**Background**

Mechanics who fit new piston rings must first roughen the glazed cylinder walls so that the rings bed in. Most do this with a hand drill, on the engine, in bores that are slightly worn. They need an engine cylinder hone that follows the wall as it is; it need not correct taper or ovality. It sells to garages and home mechanics as a low-priced tool, so cost matters a great deal. Expected sales are 20,000 a year.

**Goals**

- Work in every bore from 55 to 165 mm without exchanging parts.
- Lay abrasive stones at least 90 mm long flat on the wall at every size.
- Let the user set the pressure by hand. In a 90 mm bore, at rest, each stone should press with anything from under 3 N to at least 5 N.
- Close for insertion with less than 20 N of squeeze when the pressure is backed off.
- For a row of like cylinders of up to 80 mm, offer a setting that keeps the stones from springing open beyond 110 mm between bores.

**Constraints**

- Driven clockwise by a hand drill with a 10 mm chuck, at 300 to 800 rpm in small bores and no more than 500 rpm in the largest.
- The drill may be held up to 4 degrees out of line with the bore.
- The drive must carry 1.5 N m in the largest bores.
- Overall length at most 350 mm, to lie in a workshop drawer; mass at most 0.5 kg.
- It works wet with oil or kerosene, among abrasive grit, and is stored in damp workshops.
- Processes and suppliers are open.

# The design

**What the wall asks for**

The stones must move 55 mm radially, yet everything has to fold into a 55 mm hole. That rules out straight radial slides: closed, a slide has 27.5 mm of radius to live in, so it would have to telescope in several stages, in grit. Arms that hinge at the rear and swing outward give the travel with one joint each.

I choose three stones. A head that floats sideways and opens all its arms together has three freedoms, so three stones always all touch. A fourth could hang clear in a worn bore, and two leave the head free to wander sideways.

For loads I take the largest bore. Stone and holder weigh about 38 g, and at 500 rpm and 75 mm from the axis they press with 0.038 × 0.075 × 52.4² = 8 N. The arm's own 20 g or so add nearly 2 N, and the spring adds about 6 N before friction. I design for 20 N on each stone. The torque of 1.5 N m at 82.5 mm means 6 N of drag on each of three stones; I take 7.5 N.

**One spring for three arms**

A torsion spring at each pivot would be simple, but three springs would have to be adjusted in step. Instead one coil spring pushes a hollow cone forward over three short tails behind the pivots. One nut sets all three stones, and the cone keeps the arms at one angle, which centres the head.

The pivots lie 13 mm from the axis and the rivets that carry the stone holders 115 mm ahead of them. The tails meet the cone's sleeve at 32.7 degrees, where the stones span just over 183 mm. Arms of 80 mm would reach only 146 mm at that angle. Shut, the arms rest on the floors of the hub's slots and the stones measure about 49.5 mm over their corners.

The cone's hollow slopes 40 degrees off square, and the cone moves about 7.6 mm in all. The tails have a lever of about 10 mm when shut and 13.5 mm when open. The cone is guided over 24.5 mm on an 8 mm spindle so that it doesn't cock, and it is greased.

The spring is 2.8 mm wire, 23 mm outside, with 2.6 active coils, which gives 29 N/mm. The nut has ten turns of M10 x 1. Fully forward with the arms shut, the spring is 14.5 mm long against 12.9 mm solid, and pushes with 11 × 29 = 320 N. That is 320 × 10 / 115 / 3 = 9 N a stone before friction. In a 90 mm bore I expect about 6.5 N after friction, an estimate to be tested. Backed off, the spring is slack there.

**Keeping the stones flat and the drill harmless**

Each holder rocks on a rivet at the middle of its length until the stone lies on the wall. The arm's nose and its edges end the tilt, a few degrees beyond what parallel stones need at either end of the range.

With a rigid shank, 4 degrees of lean would push the stones about 14 mm sideways, since they sit nearly 200 mm ahead. I put 24 mm of free flexible shaft between head and shank. Bent by 5 degrees it has a radius of 275 mm, and its 1 mm wires see 206,000 × 1 / 550 = 375 MPa, reversed at every turn. Spring wire breaks only at about 2,000 MPa, but its fatigue life here isn't shown, as rubbing layers and the crimps' edges shorten it. The shaft must be run bent, wet and under torque before release. A head whipping outside a bore would bend it further, with an estimated 4 N m at 800 rpm. So the two sockets run on as skirts round the free length, 0.55 mm apart. Their rims, 5.5 mm from the axis, meet after 0.55 / 5.5 = 0.1 rad, or 5.7 degrees, and end the bend.

**Stopping the arms between bores**

A loose ring over the arms would do, but would get lost. A collar round the hub has three windows for the arms. Turned by 60 degrees, it puts its fingers over them and stops the stones at 92 mm, while they remain free to close. Three pips on the hub click into six seats in the collar. Beads snap it on, and keys in a groove hold it lengthwise when the fingers are pushed outward. It also shuts in the arm pins, which then need no fastening of their own.

**Materials and processes at 20,000 a year**

That means 60,000 arms, holders and rivets, so dies and moulds pay.

- The arms are 1.2 mm C45 strip from a progressive die, hardened and blackened. Near the root 20 N makes 2,200 N mm on a section modulus of about 8.6 mm³, so 256 MPa; drag adds to that, against a yield of about 1,250 MPa. The eyes lie too near the bends to be pierced flat, so they are drilled in line afterwards.
- The hub is pressed and sintered, because three deep slots would be slow to mill. Its groove, thread and cross holes are machined.
- Spindle and shank are cold headed from C10C and zinc plated, with sockets for crimping. The spindle's threads are rolled.
- The cone is cold formed from C10C, bored, and case hardened for the tails that slide in it.
- Collar and nut are moulded in PA6-GF30. The nut is moulded round a steel insert that carries the thread.
- The holders are 0.8 mm DC01, blanked and folded; the rivets are headed C10C.

I buy the flexible shaft, the DIN 6799 clip that stops the nut, the 102 × 10 × 7 mm silicon carbide stones of 240 grit, and hardened 2 mm arm pins. The pins are slim because the collar leaves no room for more metal round them. The worse ear puts an estimated 220 N on its pin: 70 MPa of shear over 3.14 mm².

**Putting it together**

The spindle's diameters fall toward the front, so nut, clip, spring and cone go on from there, the clip from the side. Separately, the arms are pinned into the hub and the collar is pushed on from behind, turned back by 30 degrees so that its keys run through the hub's slots. This head is screwed on to the M6 stud with its tails in the cone. The right-hand thread tightens under drive, and the stud is staked so that a braking drill can't undo it. Then the flexible shaft is crimped into spindle and shank, with a 0.55 mm shim between the skirts, since 0.1 mm there is a degree of bend. The stones are cemented into the holders with epoxy, and the holders are riveted on last.

**Against the brief**

- Bores of 55 to 165 mm: met; the arms go from 49.5 to 183 mm. The small end is sensitive, since 0.1 mm of error on a slot's floor, 18 mm from the pivot, adds 1.3 mm across the stones; the 5.5 mm in hand allow about 0.4 mm.
- Stones of 90 mm, flat on the wall: met, with 102 mm.
- Pressure from under 3 N to 5 N: the low end is met, as the 25.5 mm spring then has about 26.4 mm of room; the high end, about 6.5 N, is to be tested.
- Closing under 20 N: met; the spring asks for 29 × 10 / 115 = 2.5 N in all.
- Limited spread: missed until the fingers outlast the blows named below. While they are sound they stop the stones at 92 mm, with an estimated 3 to 6 mm more as the fingers give under the full spring. Bores much above 90 mm can't use this setting.
- Chuck and speed: met, with an 8 mm shank end and, at 500 rpm in the largest bore, about 8 + 2 + 6 = 16 N on a stone against the 20 N I design for.
- Misalignment of 4 degrees: the bend is met, with 5; the shaft's life at it is open until that run.
- Torque of 1.5 N m: to be tested, as everything passes through two crimps.
- Length: met, 300 mm. Mass: met, about 0.42 kg.
- Oil, grit and damp: plating, blackening and grease are chosen for them; to be tested. The sintered hub has no protective finish yet and needs one.
- Cost: not costed; parts, tooling and assembly must be priced for 20,000 a year before release.

Some weak spots stay open. Rotation rules the pressure in big bores: at 800 rpm in 165 mm it alone gives about 25 N a stone, so the speed limit matters. The hone mustn't be spun outside a bore, where the arms fly wide and the head can whip on its flexible shaft. Both warnings must be marked on the tool, which the model doesn't show yet. As it may still be pulled out running, the skirts stop that shaft's bend at 5.7 degrees. At 800 rpm they then meet with about 4,000 / 5.5 = 730 N, and the shaft and its crimps are pulled as hard. Each 0.1 mm that they stretch or slip lets the head bend a degree further. Before release the shaft and its crimps must be shown to hold, and the stones to stay on, wide open, at 1,200 rpm, where the pull is 2.25 times that at 800. Sludge that dries between the skirts would stop the bend early, so it must be rinsed out. Arms that slip on to the limiter with the nut fully forward can leave a set in the nylon fingers, and repeated blows would tire them, so the arms should be let out by hand. Before release the fingers must be thickened until they outlast such blows in a test, at 800 rpm too, and the pips lowered so that the collar still turns by hand, though it may be harder to snap on. Both sizes have to be worked out together, from the energy of a blow and the strength of a hand; the model still has the thinner fingers and the higher pips. Finally, a worn stone is changed together with its holder, by drilling out the rivet.

design.py (build123d, millimetres) builds the pieces and their assembly, and ends with product, the parts list, where each made piece names the folder of its shop programs. Its other words: bodies: what moves as one, the first standing still; joins: how the copies of a body hold; joints: a tree, each at 0 in the pose drawn; after: joints that move first; holds_by: the pair that keeps a setting, or hand, or load; flexible: thin and springy; stops: copies that meet at the end of a range; followers: pushed along until they touch; springs: their two ends; order: each copy with the way it comes from, and how far; show: about six seconds of the product at work; stands: false if it is held, hung or bolted down; set: formed after fitting; spins: how it spins; flexes: a piece that bends as the hinge; yearly: how many are made in a year; spec: the ratings, loads, sizes and flows of such a product; turn: leaves its place by turning.

FILE: design.py
"""Three-stone engine cylinder hone for bores of 51 to 177 mm, driven by a hand drill.

The nut backs a spring, the spring pushes a greased hollow cone over the tails of three arms, and the arms
press their rocking stones on the wall. The nut stands backed off, so the arms lie nearly shut; run forward,
it opens them and then sets the pressure. Turned by 60 degrees, the collar limits the spread to 92 mm.
"""
from math import asin, atan2, cos, degrees, hypot, radians, sin, sqrt, tan

from build123d import *


# Stations (_X) run along the axis from the hub's face toward the drill; _R is a distance from the axis.
ARMS = 3
EDGE = 0.5  # broken edges
DRAFT = 1  # degrees, on the mouldings

# Hub
HUB_D, COUNTERSINK_D, RIM_LAND = 35, 8.5, 0.2
SLOT_W, SLOT_R, SLOT_ANGLE = 12, 9, 180
HUB_L, POCKET_X, POCKET_D = 21, 11, 23  # a pocket from behind leaves three lugs, which carry the pins
RELIEF_D = 6.2  # over the run-out of the stud's thread
GROOVE_X, GROOVE_W, GROOVE_D = 7, 1.85, 33  # for the collar's beads and keys
PIP_D, PIP_H, PIP_L, PIP_SEAT_D = 4, 0.55, 3, 4.1  # three pips click into six seats in the collar's fingers every 60 degrees
PIN_X, PIN_R = 18, 13  # the arms' pivots, outside the tails
PIN_D, PIN_L, PIN_END, PIN_HOLE = 2, 20, 0.35, 2.1  # hardened ISO 8734 pin, greased, slipped in and kept there by the collar
FLAT_W, FLAT_SIDE = 4.5, 9  # each pin hole starts and ends square on a flat

# Limiter collar
COLLAR_D, COLLAR_L, COLLAR_BORE = 40, 21, 35.2
WINDOW_W, WINDOW_L, WINDOW_ROUND, ROOT_ROUND = 13.5, 11.5, 2, 0.6
COLLAR_RIBS, RIB_DEPTH, RIB_GAP = 60, 0.4, 1.2
BEAD_H, BEAD_LAND, BEAD_PLAY, BEAD_GAP = 0.4, 0.8, 0.1, 17.5  # only at the edges of the fingers, which give most
KEY_H, KEY_W, KEY_ANGLE = 0.9, 5, 30  # at one edge of each finger; it passes a slot of the hub when the collar is turned back by that angle
WINDOW_LAND, WINDOW_SLOPE, SLOPE_ROUND = 0.6, 57, 3  # a land under the ribs' grooves, then a slope (degrees) with wide corners

# Spindle, flexible shaft and shank
STUD_D, STUD_PITCH = 6, 1  # M6, right hand: the drive tightens the hub
CUP_D, CUP_DEPTH, STAKE_D = 4, 1.5, 6.7  # the end is staked in the countersink, so that a braking drill can't undo the hub
GUIDE_D = 8  # the cone slides here
THREAD_X, THREAD_D, THREAD_PITCH, SOCKET_X = 49, 10, 1, 67  # M10 x 1 for the nut
CLIP_BORE, CLIP_D, CLIP_T, CLIP_MOUTH, CLIP_GROOVE = 7, 14, 0.9, 5.8, 0.95  # DIN 6799 E-clip, the nut's front stop
SPINDLE_L = 88.5
SOCKET_D, CRIMP_AF, CRIMP_L = 11, 10.2, 10
SOCKET_BORE, CRIMP_BORE, SOCKET_DEPTH = 8.2, 7.7, 12  # before and after crimping
FLEX_D, FLEX_FREE, FLEX_WIRE, FLEX_ANGLE = 8, 24, 1, 5
SKIRT_GAP, SKIRT_BORE = 0.55, 9.2  # both sockets run on as skirts, which meet at 5.7 degrees; SPINDLE_L and SHANK_L leave them out
SHANK_L, SHANK_SOCKET_L = 38.5, 24
CHUCK_D = 8  # for a 10 mm (3/8 inch) drill chuck

# Cone; lengths from its face
CONE_X, CONE_D, CONE_RIM, CONE_BLEND = 28.5, 35, 6, 3
BELL_L, BELL_D, NECK_D, CONE_L = 10.5, 27, 12.5, 18
SEAT_L, SPIGOT_D = 7, 16.8  # the spring stands in a ring groove
MOUTH_D, HOLLOW_ANGLE = 28, 40  # the slope of the hollow, from the face
CONE_BORE, SLEEVE_D, SLEEVE_L = 8.2, 10.2, 6.5  # a sleeve ahead of the face keeps the cone from cocking and stops the tails

# Tension nut and spring
NUT_X, NUT_D, NUT_L, NUT_RIBS = 54, 30, 8.5, 48
RECESS_D, RECESS_DEPTH, BOSS_D = 24.5, 6.5, 18  # the spring's seat
INSERT_L, INSERT_D, INSERT_MOUTH, BAND_AF, BAND_L = 8, 12.5, 10.2, 13, 4
SPRING_D, SPRING_WIRE, SPRING_COILS = 23, 2.8, 2.6
SPRING_FREE = 25.5  # all but slack with the nut backed off

# Arm; from its pivot
ARM_T, ARM_W, ARM_BEND = 1.2, 11.6, 1.8
ARM_L, NOSE_L, NOSE_W, END_ROUND = 115, 18, 7.2, 2
ARM_H = 4.2  # the edges are turned up, to carry the root's ears and stiffen a rib that must be small between bends
SWAGE_L, SWAGE_W, SWAGE_H, SWAGE_X = 102, 1.2, 1, -57  # the rib
EYE_OFFSET, EYE_ROUND, EYE_D = 3.4, 3.4, 3.2  # the eye in the tip's ears, off the strip
TIP_EAR_FRONT, TIP_EAR_BACK, EAR_GAP = 9, 13, 2
BACK_Z, ROOT_EAR_R, ROOT_EYE_D, EAR_BLEND = -3.1, 3.2, 2.2, 3  # the strip's inner face and the ears round the pin
TAIL_L, TAIL_TAPER, TAIL_WRAP, TIP_ROUND = 12, 5.5, 55, 1  # the edges run out to two tips, 55 degrees up their bends
SADDLE_X, SADDLE_R = 9.8, 3.8  # between the tips; it lands on the cone's sleeve

# Stone holder, stone and rivet; from the rivet
HOLDER_T, HOLDER_L, HOLDER_W, HOLDER_BEND = 0.8, 103, 15.2, 0.4
WEB_Z, LIP_ANGLE, LIP_FLAT = 8.5, 35, 0.85
CHEEK_END_Z, CHEEK_TIP_Z, CHEEK_ROUND = 6.7, -4.4, 25
HOLDER_TILT = 3
STONE_L, STONE_W, STONE_H, STONE_EDGE = 102, 10, 7, 0.4
RIVET_D, RIVET_HEAD, RIVET_K, RIVET_BORE, RIVET_ROLL = 3, 5.5, 0.9, 2.1, 4.5
RIVET_L, RIVET_DEEP = 17, 2.4  # before setting

SUNK = (COUNTERSINK_D - RELIEF_D) / 2
FLAT_X = PIN_X - FLAT_W / 2
INSERT_X = SOCKET_X - INSERT_L
SPRING_X = CONE_X + SEAT_L
SPRING_FITTED = NUT_X + RECESS_DEPTH - SPRING_X
FLEX_L = FLEX_FREE + 2 * SOCKET_DEPTH
SHANK_X = SPINDLE_L + FLEX_FREE
SKIRT_L = (FLEX_FREE - SKIRT_GAP) / 2
ARM_ROUND = ARM_BEND + ARM_T
STRIP_W, FORK_W = ARM_W - 2 * ARM_ROUND, NOSE_W + 2 * ARM_ROUND
STRIP_TOP, BEND_Z, EDGE_Z = BACK_Z + ARM_T, BACK_Z + ARM_ROUND, BACK_Z + ARM_H
EDGE_X = TIP_EAR_BACK + EAR_GAP - ARM_L
RIVET_Z = STRIP_TOP + EYE_OFFSET
LIP_ROUND = HOLDER_BEND + HOLDER_T
LIP_W = (HOLDER_BEND + LIP_ROUND) * sin(radians(LIP_ANGLE)) + LIP_FLAT * cos(radians(LIP_ANGLE)) + LIP_ROUND
WEB_W = HOLDER_W - 2 * LIP_W
UP = (Align.CENTER, Align.CENTER, Align.MIN)
DOWN = (Align.CENTER, Align.CENTER, Align.MAX)
OUT = (Align.MIN, Align.CENTER)


def slope(length, angle=DRAFT):
    return length * tan(radians(angle))


def pips(count=ARMS, diameter=PIP_D, length=PIP_L):
    """The detent on the hub's rim, with a lead-in from behind, or its seats in the collar."""
    with BuildPart() as row:
        with PolarLocations((HUB_D - PIP_D) / 2 + PIP_H, count, SLOT_ANGLE - 90 / ARMS):
            Cylinder(diameter / 2, length, align=UP)
        chamfer(row.edges().group_by(Axis.Z)[-1], EDGE)
    return row.part


def hub_flats():
    """Two notches in each lug, where the drill enters and leaves."""
    with BuildSketch(Plane.XY.offset(FLAT_X)) as flats:
        with PolarLocations(PIN_R - FLAT_W / 2, ARMS, SLOT_ANGLE), Locations((0, -FLAT_SIDE)):
            Rectangle(SLOT_W / 2, SLOT_W / 2, align=(Align.MIN, Align.MAX))
        mirror(about=Plane.XZ)
    return flats.sketch


def make_hub(machined=True):
    """Sintered; thread, groove, lead-in and pin holes are machined."""
    rim, relief = HUB_D / 2, POCKET_X - STUD_PITCH
    bore = (STUD_D if machined else STUD_D - STUD_PITCH) / 2
    with BuildPart() as hub:
        with BuildSketch(Plane.XZ) as section:
            Polygon((bore, SUNK), (RELIEF_D / 2, SUNK), (COUNTERSINK_D / 2, 0), (rim - RIM_LAND - EDGE, 0), (rim - RIM_LAND, EDGE),
                    (rim, EDGE), (rim, HUB_L), (POCKET_D / 2, HUB_L), (POCKET_D / 2, POCKET_X), (RELIEF_D / 2, POCKET_X),
                    (RELIEF_D / 2, relief), (bore, relief), align=None)
            if machined:
                chamfer(section.vertices().sort_by_distance((rim, HUB_L))[0], EDGE)
                with Locations((GROOVE_D / 2, GROOVE_X)):
                    Rectangle(HUB_D - GROOVE_D, GROOVE_W, align=Align.MIN, mode=Mode.SUBTRACT)
        revolve(axis=Axis.Z)
        add(split(pips(), Plane.XY.offset(EDGE), mode=Mode.PRIVATE))
        with BuildSketch():
            with PolarLocations(SLOT_R, ARMS, SLOT_ANGLE):
                Rectangle(HUB_D, SLOT_W, align=OUT)
        extrude(amount=HUB_L, mode=Mode.SUBTRACT)
        extrude(hub_flats(), amount=HUB_L, mode=Mode.SUBTRACT)
        if machined:
            with PolarLocations(PIN_R, ARMS, SLOT_ANGLE), Locations((0, 0, PIN_X)):
                Cylinder(PIN_HOLE / 2, HUB_D, rotation=(90, 0, 0), mode=Mode.SUBTRACT)
    return hub.part


def grip_grooves(diameter, count, start, length):
    """The vee grooves between the ribs of a moulded grip; they deepen with the draft."""
    root, mouth = diameter / 2 - RIB_DEPTH, diameter / 2 + RIB_DEPTH
    with BuildPart() as grooves:
        with BuildSketch(Plane.XY.offset(start)):
            Polygon((root, 0), (mouth, -RIB_GAP), (mouth, RIB_GAP), align=None)
        groove = extrude(amount=length + EDGE, dir=(-slope(1, 1.5 * DRAFT), 0, 1), mode=Mode.PRIVATE)
        with PolarLocations(0, count):
            add(groove)
    return grooves.part


def windows():
    """Their ends stand square at the ribs and slope away under them, to clear a wide open arm."""
    inner = SLOT_R + SLOT_W / 2
    with BuildPart() as cutters:
        for angle, corner in ((0, WINDOW_ROUND), (WINDOW_SLOPE, SLOPE_ROUND)):
            for radius in (inner, COLLAR_D / 2 + 2 * RIB_DEPTH):
                length = WINDOW_L + slope(COLLAR_D / 2 - WINDOW_LAND - radius, angle)
                with BuildSketch(Plane.YZ.offset(radius)) as opening:
                    Trapezoid(WINDOW_W, length, 90 - DRAFT, align=(Align.CENTER, Align.MIN))
                    fillet(opening.vertices().group_by(Axis.Y)[-1], corner)
            window = loft(mode=Mode.PRIVATE)
            with PolarLocations(0, ARMS, SLOT_ANGLE):
                add(window)
    return cutters.part


def make_collar():
    """Snaps over the hub from behind by three beads, and is turned home on three keys, which stay in the groove when the fingers give.

    An arm swings out through a window, or is stopped by the finger between two."""
    bore, outside, ribs = COLLAR_BORE / 2, COLLAR_D / 2, COLLAR_D / 2 + RIB_DEPTH
    bead_front, bead_back = GROOVE_X + BEAD_PLAY, GROOVE_X + GROOVE_W - BEAD_PLAY
    with BuildPart() as collar:
        with BuildSketch(Plane.XZ):
            Polygon((bore + slope(bead_front, 0.6 * DRAFT), 0), (outside - slope(WINDOW_L), 0), (outside, WINDOW_L),
                    (ribs, WINDOW_L), (ribs - slope(COLLAR_L - WINDOW_L), COLLAR_L), (bore + slope(COLLAR_L - bead_back, 0.6 * DRAFT), COLLAR_L),
                    (bore, bead_back), (bore - BEAD_H, bead_back), (bore - BEAD_H, bead_back - BEAD_LAND), (bore, bead_front), align=None)
        revolve(axis=Axis.Z)
        with BuildSketch():
            with PolarLocations(0, ARMS, SLOT_ANGLE + 180 / ARMS):
                Rectangle(COLLAR_D, BEAD_GAP, align=OUT)
            Circle(bore, mode=Mode.INTERSECT)
        extrude(amount=COLLAR_L, mode=Mode.SUBTRACT)
        with BuildSketch(Plane.XY.offset(bead_front)):
            with PolarLocations(bore - KEY_H, ARMS, SLOT_ANGLE + KEY_ANGLE):
                Rectangle(2 * KEY_H, KEY_W, align=OUT)
        extrude(amount=bead_back - bead_front)
        add([windows(), pips(2 * ARMS, PIP_SEAT_D, PIP_L + EDGE)], mode=Mode.SUBTRACT)
        add(grip_grooves(2 * ribs, COLLAR_RIBS, WINDOW_L, COLLAR_L - WINDOW_L), mode=Mode.SUBTRACT)
    return collar.part


def socket_room(crimped):
    """What a socket lacks, from its skirt inward: its bore with a lead-in and, once it is crimped on the flexible shaft, six flats.

    The skirt's own bore runs the other way."""
    with BuildPart() as room:
        Cylinder(SOCKET_BORE / 2, SOCKET_DEPTH, align=UP)
        if crimped:
            with BuildSketch():
                Circle(SOCKET_D)
                RegularPolygon(CRIMP_AF / 2, 6, major_radius=False, rotation=30, mode=Mode.SUBTRACT)
            extrude(amount=CRIMP_L)
            with BuildSketch():
                Circle(SOCKET_BORE / 2)
                Circle(CRIMP_BORE / 2, mode=Mode.SUBTRACT)
            extrude(amount=CRIMP_L, mode=Mode.SUBTRACT)
        Cone(SOCKET_BORE / 2 + EDGE, SOCKET_BORE / 2 - EDGE, 2 * EDGE, align=UP)
        Cylinder(SKIRT_BORE / 2, SKIRT_L, align=DOWN)
    return room.part


def spindle_outline(stud=STUD_D, thread=THREAD_D):
    """Stud, guide, thread and socket, as (radius, station)."""
    return [(0, 0), (stud / 2 - EDGE, 0), (stud / 2, EDGE), (stud / 2, POCKET_X),
            (GUIDE_D / 2, POCKET_X), (GUIDE_D / 2, THREAD_X), (thread / 2, THREAD_X + (thread - GUIDE_D) / 2),
            (thread / 2, SOCKET_X), (SOCKET_D / 2, SOCKET_X), (SOCKET_D / 2, SPINDLE_L + SKIRT_L)]


def make_spindle(fitted=True):
    """Once fitted, its socket is crimped and its stud staked."""
    with BuildPart() as spindle:
        with BuildSketch(Plane.XZ):
            Polygon(*spindle_outline(), (0, SPINDLE_L + SKIRT_L), align=None)
            with Locations((CLIP_BORE / 2, THREAD_X)):
                Rectangle(GUIDE_D, CLIP_GROOVE, align=(Align.MIN, Align.MAX), mode=Mode.SUBTRACT)
            if fitted:
                Polygon((0, 0), (STAKE_D / 2, 0), (STAKE_D / 2, (COUNTERSINK_D - STAKE_D) / 2), (RELIEF_D / 2, SUNK), (0, SUNK), align=None)
                Polygon((0, 0), (CUP_D / 2, 0), (0, CUP_DEPTH), align=None, mode=Mode.SUBTRACT)
        revolve(axis=Axis.Z)
        with Locations(Location((0, 0, SPINDLE_L), (180, 0, 0))):
            add(socket_room(crimped=fitted), mode=Mode.SUBTRACT)
    return spindle.part


def make_shank(crimped=True):
    with BuildPart() as shank:
        for diameter, length in ((SOCKET_D, SHANK_SOCKET_L), (CHUCK_D, SHANK_L)):
            Cylinder(diameter / 2, length, align=UP)
            fillet(shank.edges().sort_by(Axis.Z)[-1], 2 * EDGE)
        Cylinder(SOCKET_D / 2, SKIRT_L, align=DOWN)
        add(socket_room(crimped), mode=Mode.SUBTRACT)
    return shank.part


def make_flexible_shaft():
    """Layers of wire, wound in turn left and right, that slide on each other as it bends."""
    with BuildPart() as shaft:
        Cylinder(FLEX_D / 2, FLEX_L, align=UP)
        with BuildSketch(Plane.XZ):  # the turns of the outer wire, as rings
            with Locations((FLEX_D / 2, FLEX_L / 2)), GridLocations(0, FLEX_WIRE, 1, round(FLEX_FREE / FLEX_WIRE)):
                RegularPolygon(0.3 * FLEX_WIRE, 4)
        revolve(axis=Axis.Z, mode=Mode.SUBTRACT)
    return shaft.part


def make_cone(drilled=True):
    floor = slope((MOUTH_D - SLEEVE_D) / 2, HOLLOW_ANGLE)
    with BuildPart() as cone:
        with BuildSketch(Plane.XZ) as section:
            Polygon((0, -SLEEVE_L), (SLEEVE_D / 2, -SLEEVE_L), (SLEEVE_D / 2, floor), (MOUTH_D / 2, 0), (CONE_D / 2, 0),
                    (CONE_D / 2, CONE_RIM), (BELL_D / 2, BELL_L), (RECESS_D / 2, BELL_L), (RECESS_D / 2, SEAT_L), (SPIGOT_D / 2, SEAT_L),
                    (SPIGOT_D / 2, BELL_L), (NECK_D / 2, BELL_L + 2 * EDGE), (NECK_D / 2, CONE_L), (0, CONE_L), align=None)
            fillet(section.vertices().sort_by_distance((CONE_D / 2, CONE_RIM))[0], CONE_BLEND)
            for corner in ((CONE_D / 2, 0), (SLEEVE_D / 2, floor), (RECESS_D / 2, SEAT_L), (SPIGOT_D / 2, SEAT_L), (NECK_D / 2, BELL_L + 2 * EDGE)):
                fillet(section.vertices().sort_by_distance(corner)[0], EDGE)
        revolve(axis=Axis.Z)
        if drilled:
            with Locations((0, 0, CONE_L)):
                CounterSinkHole(CONE_BORE / 2, CONE_BORE / 2 + EDGE, counter_sink_angle=90)
    return cone.part


def make_insert():
    """The hexagon band carries torque and thrust; the counterbore clears the run-out of the spindle's thread."""
    with BuildPart() as insert:
        Cylinder(INSERT_D / 2, INSERT_L, align=UP)
        with BuildSketch(Plane.XY.offset(INSERT_L / 2)):
            RegularPolygon(BAND_AF / 2, 6, major_radius=False)
        extrude(amount=BAND_L / 2, both=True)
        with Locations((0, 0, INSERT_L)):
            CounterBoreHole(THREAD_D / 2, INSERT_MOUTH / 2, THREAD_PITCH)
    return insert.part


def make_nut():
    front = INSERT_X - NUT_X
    back = front + INSERT_L
    with BuildPart() as nut:
        with BuildSketch(Plane.XZ) as section:
            Polygon((INSERT_D / 2, front), (SPIGOT_D / 2 - EDGE, front), (SPIGOT_D / 2, RECESS_DEPTH),
                    (RECESS_D / 2, RECESS_DEPTH), (RECESS_D / 2 + slope(RECESS_DEPTH), 0), (NUT_D / 2, 0),
                    (NUT_D / 2 - slope(NUT_L), NUT_L), (BOSS_D / 2 + slope(INSERT_L), NUT_L), (BOSS_D / 2, back), (INSERT_D / 2, back), align=None)
            fillet(section.vertices().filter_by_position(Axis.Y, RECESS_DEPTH, NUT_L).sort_by(Axis.X)[:-1], ROOT_ROUND)
        revolve(axis=Axis.Z)
        add(grip_grooves(NUT_D, NUT_RIBS, 0, NUT_L), mode=Mode.SUBTRACT)
        with Locations((0, 0, front)):
            add(make_insert(), mode=Mode.SUBTRACT)
    return nut.part


def make_clip():
    with BuildPart() as clip:
        Cylinder(CLIP_D / 2, CLIP_T, align=UP)
        Hole(CLIP_BORE / 2)
        Box(CLIP_D, CLIP_MOUTH, CLIP_T, align=(*OUT, Align.MIN), mode=Mode.SUBTRACT)
    return clip.part


def make_spring():
    """The room that its coils take."""
    with BuildPart() as spring:
        Cylinder(SPRING_D / 2, SPRING_FITTED, align=UP)
        Hole(SPRING_D / 2 - SPRING_WIRE)
    return spring.part


def channel(width, side):
    """The arm's strip with both edges bent up, cut to an outline seen from the side."""
    with BuildPart() as bent:
        with BuildSketch(Plane.YZ):
            with Locations((0, BACK_Z)):
                RectangleRounded(width, 2 * width, ARM_ROUND, align=(Align.CENTER, Align.MIN))
            offset(amount=-ARM_T, mode=Mode.SUBTRACT)
        extrude(amount=2 * ARM_L, both=True)
        extrude(side, amount=width, both=True, mode=Mode.INTERSECT)
    return bent.part


def arm_flank():
    """The upright edges from the side: they rise to the pin's ears and fall along the tail."""
    with BuildSketch(Plane.XZ) as flank:
        Polygon((EDGE_X, 2 * BACK_Z), (TAIL_L, 2 * BACK_Z), (TAIL_L, BEND_Z), (TAIL_L - TAIL_TAPER, BEND_Z),
                (ROOT_EAR_R / 2, EDGE_Z + EDGE), (0, EDGE_Z), (EDGE_X, EDGE_Z), align=None)
        Circle(ROOT_EAR_R)
        for x, radius in ((EDGE_X, TIP_ROUND), (-ROOT_EAR_R, EAR_BLEND), (ROOT_EAR_R, EAR_BLEND)):
            fillet(flank.vertices().sort_by_distance((x, EDGE_Z))[0], radius)
    return flank.sketch


def make_arm():
    """A ribbed channel with ears for the pin and wider ones for the holder; its tail bears in the cone, its nose ends the holder's tilt."""
    with BuildSketch(Plane.XZ) as ear:
        with Locations((-ARM_L - TIP_EAR_FRONT, BACK_Z)):
            Rectangle(TIP_EAR_FRONT + TIP_EAR_BACK, RIVET_Z + EYE_ROUND - BACK_Z, align=Align.MIN)
        fillet(ear.vertices().group_by(Axis.Y)[-1], EYE_ROUND)
    with BuildPart() as arm:
        add(channel(ARM_W, arm_flank()))
        for x, wrap in ((TAIL_L - TAIL_TAPER, 90), (TAIL_L, TAIL_WRAP)):
            with BuildSketch(Plane.YZ.offset(x)):
                with Locations((STRIP_W / 2, BEND_Z)):
                    Rectangle(ARM_W, ARM_T + ARM_ROUND, rotation=wrap - 90, align=Align.MIN)
        run_out = loft(mode=Mode.SUBTRACT)
        add(run_out.mirror(Plane.XZ), mode=Mode.SUBTRACT)
        fillet(arm.edges().group_by(Axis.X)[-1].group_by(Axis.Z)[-1], TIP_ROUND)
        with BuildSketch(Plane.XY.offset(BACK_Z)) as strip:
            Polygon((-ARM_L - NOSE_L, 0), (EDGE_X, 0), (EDGE_X, STRIP_W / 2), (EDGE_X - EAR_GAP, NOSE_W / 2), (-ARM_L - NOSE_L, NOSE_W / 2), align=None)
            mirror(about=Plane.XZ)
            fillet(strip.vertices().group_by(Axis.X)[0], END_ROUND)
        extrude(amount=ARM_T)
        add(channel(FORK_W, ear.sketch))
        with Locations((SADDLE_X + SADDLE_R, 0)):
            Hole(SADDLE_R)
        Cylinder(ROOT_EYE_D / 2, ARM_W, rotation=(90, 0, 0), mode=Mode.SUBTRACT)
        with Locations((-ARM_L, 0, RIVET_Z)):
            Cylinder(EYE_D / 2, FORK_W, rotation=(90, 0, 0), mode=Mode.SUBTRACT)
        for level, mode in ((STRIP_TOP, Mode.ADD), (BACK_Z, Mode.SUBTRACT)):
            with BuildSketch(Plane.XY.offset(level)):
                with Locations((SWAGE_X, 0)):
                    SlotOverall(SWAGE_L + 2 * SWAGE_H, SWAGE_W + 2 * SWAGE_H)
            extrude(amount=SWAGE_H, taper=45, mode=mode)
    return arm.part

def make_holder():
    """A channel whose web lies sunk between two lips, with triangular cheeks."""
    middle, radius, end = WEB_Z - HOLDER_T / 2, HOLDER_BEND + HOLDER_T / 2, HOLDER_L / 2
    with BuildPart() as holder:
        with BuildSketch(Plane.YZ):
            with BuildLine():
                web = Line((0, middle), (WEB_W / 2, middle))
                rise = JernArc(web @ 1, web % 1, radius, LIP_ANGLE)
                flank = PolarLine(rise @ 1, LIP_FLAT, LIP_ANGLE)
                lip = JernArc(flank @ 1, flank % 1, radius, -90 - LIP_ANGLE)
                Line(lip @ 1, ((lip @ 1).X, CHEEK_TIP_Z))
            trace(line_width=HOLDER_T)
            mirror(about=Plane.YZ)
        extrude(amount=end, both=True)
        with BuildSketch(Plane.XZ) as cheek:
            Polygon((0, CHEEK_TIP_Z), (end, CHEEK_END_Z), (end, 2 * WEB_Z), (-end, 2 * WEB_Z), (-end, CHEEK_END_Z), align=None)
            fillet(cheek.vertices().group_by(Axis.Y)[1], EDGE)
            fillet(cheek.vertices().sort_by(Axis.Y)[0], CHEEK_ROUND)
            Circle(EYE_D / 2, mode=Mode.SUBTRACT)
        extrude(amount=HOLDER_W, both=True, mode=Mode.INTERSECT)
    return holder.part


def make_stone():
    with BuildPart() as stone:
        Box(STONE_L, STONE_W, STONE_H, align=UP)
        chamfer(stone.edges().filter_by(Axis.X), STONE_EDGE)
    return stone.part

def make_rivet(rolled=True):
    """Semi-tubular, the head's underside on z = 0. Its tail is rolled over to a fixed length, which leaves the holder free."""
    bore, shank, head = RIVET_BORE / 2, RIVET_D / 2, RIVET_HEAD / 2
    tail, floor = -HOLDER_W if rolled else -RIVET_L, RIVET_DEEP - RIVET_L
    with BuildPart() as rivet:
        with BuildSketch(Plane.XZ):
            with BuildLine():
                end = Polyline((0, RIVET_K), (0, floor), (bore, floor - EDGE / 2), (bore, tail))
                if rolled:
                    end = TangentArc(end @ 1, (RIVET_ROLL / 2, tail), tangent=(0, -1))
                Polyline(end @ 1, (shank, tail), (shank, 0), (head, 0), (head, RIVET_K / 4))
                TangentArc((0, RIVET_K), (head, RIVET_K / 4), tangent=(1, 0))
            make_face()
        revolve(axis=Axis.Z)
    return rivet.part


def make_pin():
    with BuildPart() as pin:
        Cylinder(PIN_D / 2, PIN_L, align=UP)
        chamfer(pin.edges().filter_by(GeomType.CIRCLE), PIN_END)
    return pin.part


def swing(run, rise, level):
    """Degrees that a point at (run, rise) from a pivot turns until it stands at that level."""
    return degrees(asin(level / hypot(run, rise)) - atan2(rise, run))


def cone_shift(spread):
    """Where the tips of the tails let the cone stand when the arms are opened by that angle."""
    wrap = radians(TAIL_WRAP)
    tip = Vector(TAIL_L - TIP_ROUND / 4, STRIP_W / 2 + ARM_BEND * sin(wrap), BEND_Z - ARM_BEND * cos(wrap))
    shut, swung = (p.X + slope(hypot(p.Y, PIN_R + p.Z), HOLLOW_ANGLE) for p in (tip, tip.rotate(Axis.Y, spread)))
    return swung - shut


# An arm closes on the floor of its slot (49 mm), and opens until its tail meets the cone's sleeve (183 mm) or its edges a finger of the collar
CLOSED = -swing(PIN_X, SLOT_R - PIN_R, BACK_Z)
OPEN = swing(SADDLE_X, -BACK_Z, PIN_R - SLEEVE_D / 2)
LIMITED = -swing(PIN_X, sqrt(COLLAR_BORE**2 - ARM_W**2) / 2 - PIN_R, EDGE_Z)
# A holder rocks until its web meets the arm's nose or the arm's edges
ROCK_NOSE = HOLDER_TILT - swing(NOSE_L, -EYE_OFFSET, WEB_Z - HOLDER_T)
ROCK_BACK = HOLDER_TILT + swing(HOLDER_L / 2, HOLDER_T - WEB_Z, RIVET_Z - EDGE_Z)
# The nut runs 10 mm, from the socket's shoulder to the clip, so it keeps its whole thread and the arms close at any setting
NUT_FORWARD = (THREAD_X - INSERT_X) / THREAD_PITCH * 360

# The slots of hub and collar lie at SLOT_ANGLE in their own axes, which AXIS turns upward; all arms stand at one spread
AXIS_Z = 20.5
AXIS = Location((0, 0, AXIS_Z), (0, 90, 0))
PIVOTS = [Location((0, 0, AXIS_Z), (360 / ARMS * k, 0, 0)) * Pos(PIN_X, 0, PIN_R) for k in range(ARMS)]
ROCKERS = [pivot * Location((-ARM_L, 0, RIVET_Z), (0, -HOLDER_TILT, 0)) for pivot in PIVOTS]

if __name__ == "__main__":
    arm, holder, stone, rivet, pin = make_arm(), make_holder(), make_stone(), make_rivet(), make_pin()
    assembly = Compound(children=[
        AXIS * make_spindle(),  # Spindle-1
        AXIS * Pos(0, 0, SPINDLE_L - SOCKET_DEPTH) * make_flexible_shaft(),  # Flexible shaft-1
        AXIS * Pos(0, 0, SHANK_X) * make_shank(),  # Shank-1
        AXIS * make_hub(),  # Hub-1
        AXIS * make_collar(),  # Limiter collar-1
        AXIS * Pos(0, 0, CONE_X) * make_cone(),  # Cone-1
        AXIS * Pos(0, 0, SPRING_X) * make_spring(),  # Spring-1
        AXIS * Pos(0, 0, NUT_X) * make_nut(),  # Tension nut-1
        AXIS * Pos(0, 0, INSERT_X) * make_insert(),  # Nut insert-1
        AXIS * Pos(0, 0, THREAD_X - CLIP_T) * make_clip(),  # Stop clip-1
        *[pivot * arm for pivot in PIVOTS],  # Arm
        *[pivot * Location((0, PIN_L / 2, 0), (90, 0, 0)) * pin for pivot in PIVOTS],  # Arm pin
        *[rocker * holder for rocker in ROCKERS],  # Stone holder
        *[rocker * Pos(0, 0, WEB_Z) * stone for rocker in ROCKERS],  # Stone
        *[rocker * Location((0, -HOLDER_W / 2, 0), (90, 0, 0)) * rivet for rocker in ROCKERS],  # Rivet
    ])

EACH = range(1, ARMS + 1)
ALONG = {"at": [0, 0, AXIS_Z], "axis": [1, 0, 0]}


def across(place):
    return {"at": place.position, "axis": place.y_axis.direction}


def thread(male, d, pitch, start, end):
    return {"male": male, "d": d, "pitch": pitch, "from": [0, 0, start], "to": [0, 0, end]}


def spread(angle):
    """All arms at one angle, their stones parallel to the axis."""
    return {**{f"spread {n}": angle for n in EACH}, **{f"rock {n}": HOLDER_TILT - angle for n in EACH}}


product = {
    "name": "Three-stone engine cylinder hone",
    "yearly": 20000,
    "pieces": {
        "Spindle": {"folder": "spindle", "material": "cold-heading steel C10C", "finish": "zinc steel", "set": True,
                    "threads": [thread(True, STUD_D, STUD_PITCH, 0, POCKET_X - STUD_PITCH),
                                thread(True, THREAD_D, THREAD_PITCH, THREAD_X, SOCKET_X - THREAD_PITCH)]},
        "Shank": {"folder": "shank", "material": "cold-heading steel C10C", "finish": "zinc steel", "set": True},
        "Hub": {"folder": "hub", "material": "sintered steel", "finish": "#8e8a85 steel",
                "threads": [thread(False, STUD_D, STUD_PITCH, 0, POCKET_X - STUD_PITCH)]},
        "Limiter collar": {"folder": "collar", "material": "PA6-GF30", "finish": "#26262a plastic"},
        "Cone": {"folder": "cone", "material": "cold-heading steel C10C", "finish": "zinc steel"},
        "Spring": {"folder": "spring", "material": "spring steel", "finish": "zinc steel"},
        "Tension nut": {"folder": "nut", "material": "PA6-GF30", "finish": "#26262a plastic"},
        "Nut insert": {"folder": "insert", "material": "cold-heading steel C10C", "finish": "zinc steel",
                       "threads": [thread(False, THREAD_D, THREAD_PITCH, 0, INSERT_L - THREAD_PITCH)]},
        "Arm": {"folder": "arm", "material": "steel C45", "finish": "blackened steel"},
        "Stone holder": {"folder": "holder", "material": "steel DC01", "finish": "zinc steel"},
        "Rivet": {"folder": "rivet", "material": "cold-heading steel C10C", "finish": "zinc steel", "set": True},
        "Flexible shaft": {"bought": "flexible shaft core 8 x 48, wound wire, for clockwise drive", "material": "spring steel",
                           "finish": "blackened steel", "grams": 15, "flexible": True},
        "Stop clip": {"bought": "DIN6799 7"},
        "Arm pin": {"bought": "hardened dowel pin 2 m6 x 20, steel, ISO 8734", "material": "hardened steel, 60 HRC", "finish": "ground steel", "grams": 0.5},
        "Stone": {"bought": "honing stick 102 x 10 x 7, silicon carbide, 240 grit", "material": "vitrified silicon carbide",
                  "finish": "#4d6073 stone", "grams": 17},
    },
    "bodies": {
        "spindle": ["Spindle-1", "Flexible shaft-1", "Hub-1", "Stop clip-1", *[f"Arm pin-{n}" for n in EACH]],
        "shank": ["Shank-1"],
        "collar": ["Limiter collar-1"],
        "cone": ["Cone-1"],
        "nut": ["Tension nut-1", "Nut insert-1"],
        **{f"arm {n}": [f"Arm-{n}"] for n in EACH},
        **{f"holder {n}": [f"Stone holder-{n}", f"Stone-{n}", f"Rivet-{n}"] for n in EACH},
    },
    "joins": [
        ["Spindle-1", "Flexible shaft-1", "crimp"],
        ["Shank-1", "Flexible shaft-1", "crimp"],
        ["Spindle-1", "Hub-1", "stake"],
        ["Tension nut-1", "Nut insert-1", "overmould"],
        ["Limiter collar-1", "Hub-1", "snap"],
        *[[f"Stone-{n}", f"Stone holder-{n}", "glue"] for n in EACH],  # oil-proof epoxy, its film of 0.1 left out
        *[[f"Rivet-{n}", f"Stone holder-{n}", "stake"] for n in EACH],
    ],
    "joints": [
        # The shaft bends along its free length and to any side; the skirts meet just past this range
        {"name": "flex", "type": "hinge", "on": "spindle", "moves": "shank", "at": [SPINDLE_L + FLEX_FREE / 2, 0, AXIS_Z],
         "axis": [0, 1, 0], "range": [-FLEX_ANGLE, FLEX_ANGLE], "flexes": "Flexible shaft-1"},
        {"name": "tension", "type": "screw", "on": "spindle", "moves": "nut", **ALONG, "pitch": THREAD_PITCH,
         "range": [NUT_FORWARD, 0], "holds_by": ["Tension nut-1", "Spring-1"]},
        {"name": "cone", "type": "slide", "on": "spindle", "moves": "cone", **ALONG, "range": [cone_shift(OPEN), cone_shift(CLOSED)],
         "after": {"tension": NUT_FORWARD}},
        {"name": "limiter", "type": "hinge", "on": "spindle", "moves": "collar", **ALONG, "holds_by": ["Limiter collar-1", "Hub-1"]},
        # Once the nut is run forward, the spring opens all three arms together, as far as the bore lets them
        *[{"name": f"spread {n}", "type": "hinge", "on": "spindle", "moves": f"arm {n}", **across(pivot),
           "range": [CLOSED, OPEN], "after": {"tension": NUT_FORWARD}, "holds_by": "load"} for n, pivot in zip(EACH, PIVOTS)],
        *[{"name": f"rock {n}", "type": "hinge", "on": f"arm {n}", "moves": f"holder {n}", **across(rocker),
           "range": [ROCK_NOSE, ROCK_BACK], "holds_by": "load"} for n, rocker in zip(EACH, ROCKERS)],
    ],
    "followers": [{"joint": "cone", "between": ["Cone-1", *[f"Arm-{n}" for n in EACH]], "toward": -1}],
    "stops": [
        {"joint": "tension", "at": 0, "between": ["Nut insert-1", "Spindle-1"]},
        {"joint": "tension", "at": NUT_FORWARD, "between": ["Nut insert-1", "Stop clip-1"]},
        # With the collar turned, the arms stop on its fingers at LIMITED instead of OPEN
        *[{"joint": f"spread {n}", "at": end, "between": [f"Arm-{n}", stop]} for n in EACH for end, stop in ((CLOSED, "Hub-1"), (OPEN, "Cone-1"))],
        *[{"joint": f"rock {n}", "at": end, "between": [f"Stone holder-{n}", f"Arm-{n}"]} for n in EACH for end in (ROCK_NOSE, ROCK_BACK)],
    ],
    "springs": [{"copy": "Spring-1", "from": ["cone", [SPRING_X, 0, AXIS_Z]], "to": ["nut", [SPRING_X + SPRING_FITTED, 0, AXIS_Z]]},
                # It bends and springs straight again, but is not squeezed lengthwise
                {"copy": "Flexible shaft-1", "from": ["spindle", [SPINDLE_L, 0, AXIS_Z]], "to": ["shank", [SHANK_X, 0, AXIS_Z]]}],
    "spins": ALONG,  # a drill turns it by the shank, clockwise at 300 to 800 rpm
    "order": [
        {"put": ["Spindle-1"]},
        # The nut is moulded round its insert and screwed on, not pushed
        {"group": "nut", "steps": [{"put": ["Nut insert-1"]}, {"put": ["Tension nut-1"], "from": [1, 0, 0], "travel": 15}]},
        {"put": ["@nut"], "from": [-1, 0, 0], "travel": 70},
        {"put": ["Stop clip-1"], "from": [0, 0, 1], "travel": 15},
        {"put": ["Spring-1"], "from": [-1, 0, 0], "travel": 65},
        {"put": ["Cone-1"], "from": [-1, 0, 0], "travel": 55},
        {"group": "head", "steps": [
            {"put": ["Hub-1"]},
            *[step for n, pivot in zip(EACH, PIVOTS) for step in (
                {"put": [f"Arm-{n}"], "from": pivot.z_axis.direction, "travel": 20},
                {"put": [f"Arm pin-{n}"], "from": pivot.y_axis.direction, "travel": 30})],
            {"put": ["Limiter collar-1"], "turn": {**ALONG, "angle": -KEY_ANGLE}, "from": [1, 0, 0], "travel": 35}]},
        # The head is screwed on with its tails in the cone, and the stud is then staked, on an anvil in the open socket
        {"put": ["@head"], "from": [-1, 0, 0], "travel": 35},
        {"put": ["Flexible shaft-1"], "from": [1, 0, 0], "travel": 30},
        {"put": ["Shank-1"], "from": [1, 0, 0], "travel": 30},
        *[step for n, rocker in zip(EACH, ROCKERS) for step in (
            {"group": f"stone {n}", "steps": [{"put": [f"Stone holder-{n}"]}, {"put": [f"Stone-{n}"], "from": rocker.z_axis.direction, "travel": 10}]},
            {"put": [f"@stone {n}"], "from": rocker.z_axis.direction, "travel": 20},
            {"put": [f"Rivet-{n}"], "from": -rocker.y_axis.direction, "travel": 20})],
    ],
    "show": [
        {"move": {"tension": NUT_FORWARD, **spread(OPEN)}, "seconds": 2},
        {"move": spread(CLOSED), "seconds": 1.2},
        {"move": {"limiter": 180 / ARMS}, "seconds": 0.6},
        {"move": spread(LIMITED), "seconds": 0.6},
        {"move": {"spin": -1080}, "seconds": 2, "steady": True},
    ],
    "stands": False,
    "spec": {"size": [300, None, None], "grams": 415,
             # The wall presses each stone (spring and rotation together) and drags it (2 N m in the widest bore)
             "loads": [{"on": f"Stone-{n}", "newtons": newtons, "way": way} for n, rocker in zip(EACH, ROCKERS)
                       for newtons, way in ((20, -rocker.z_axis.direction), (7.5, -rocker.y_axis.direction))]},
}
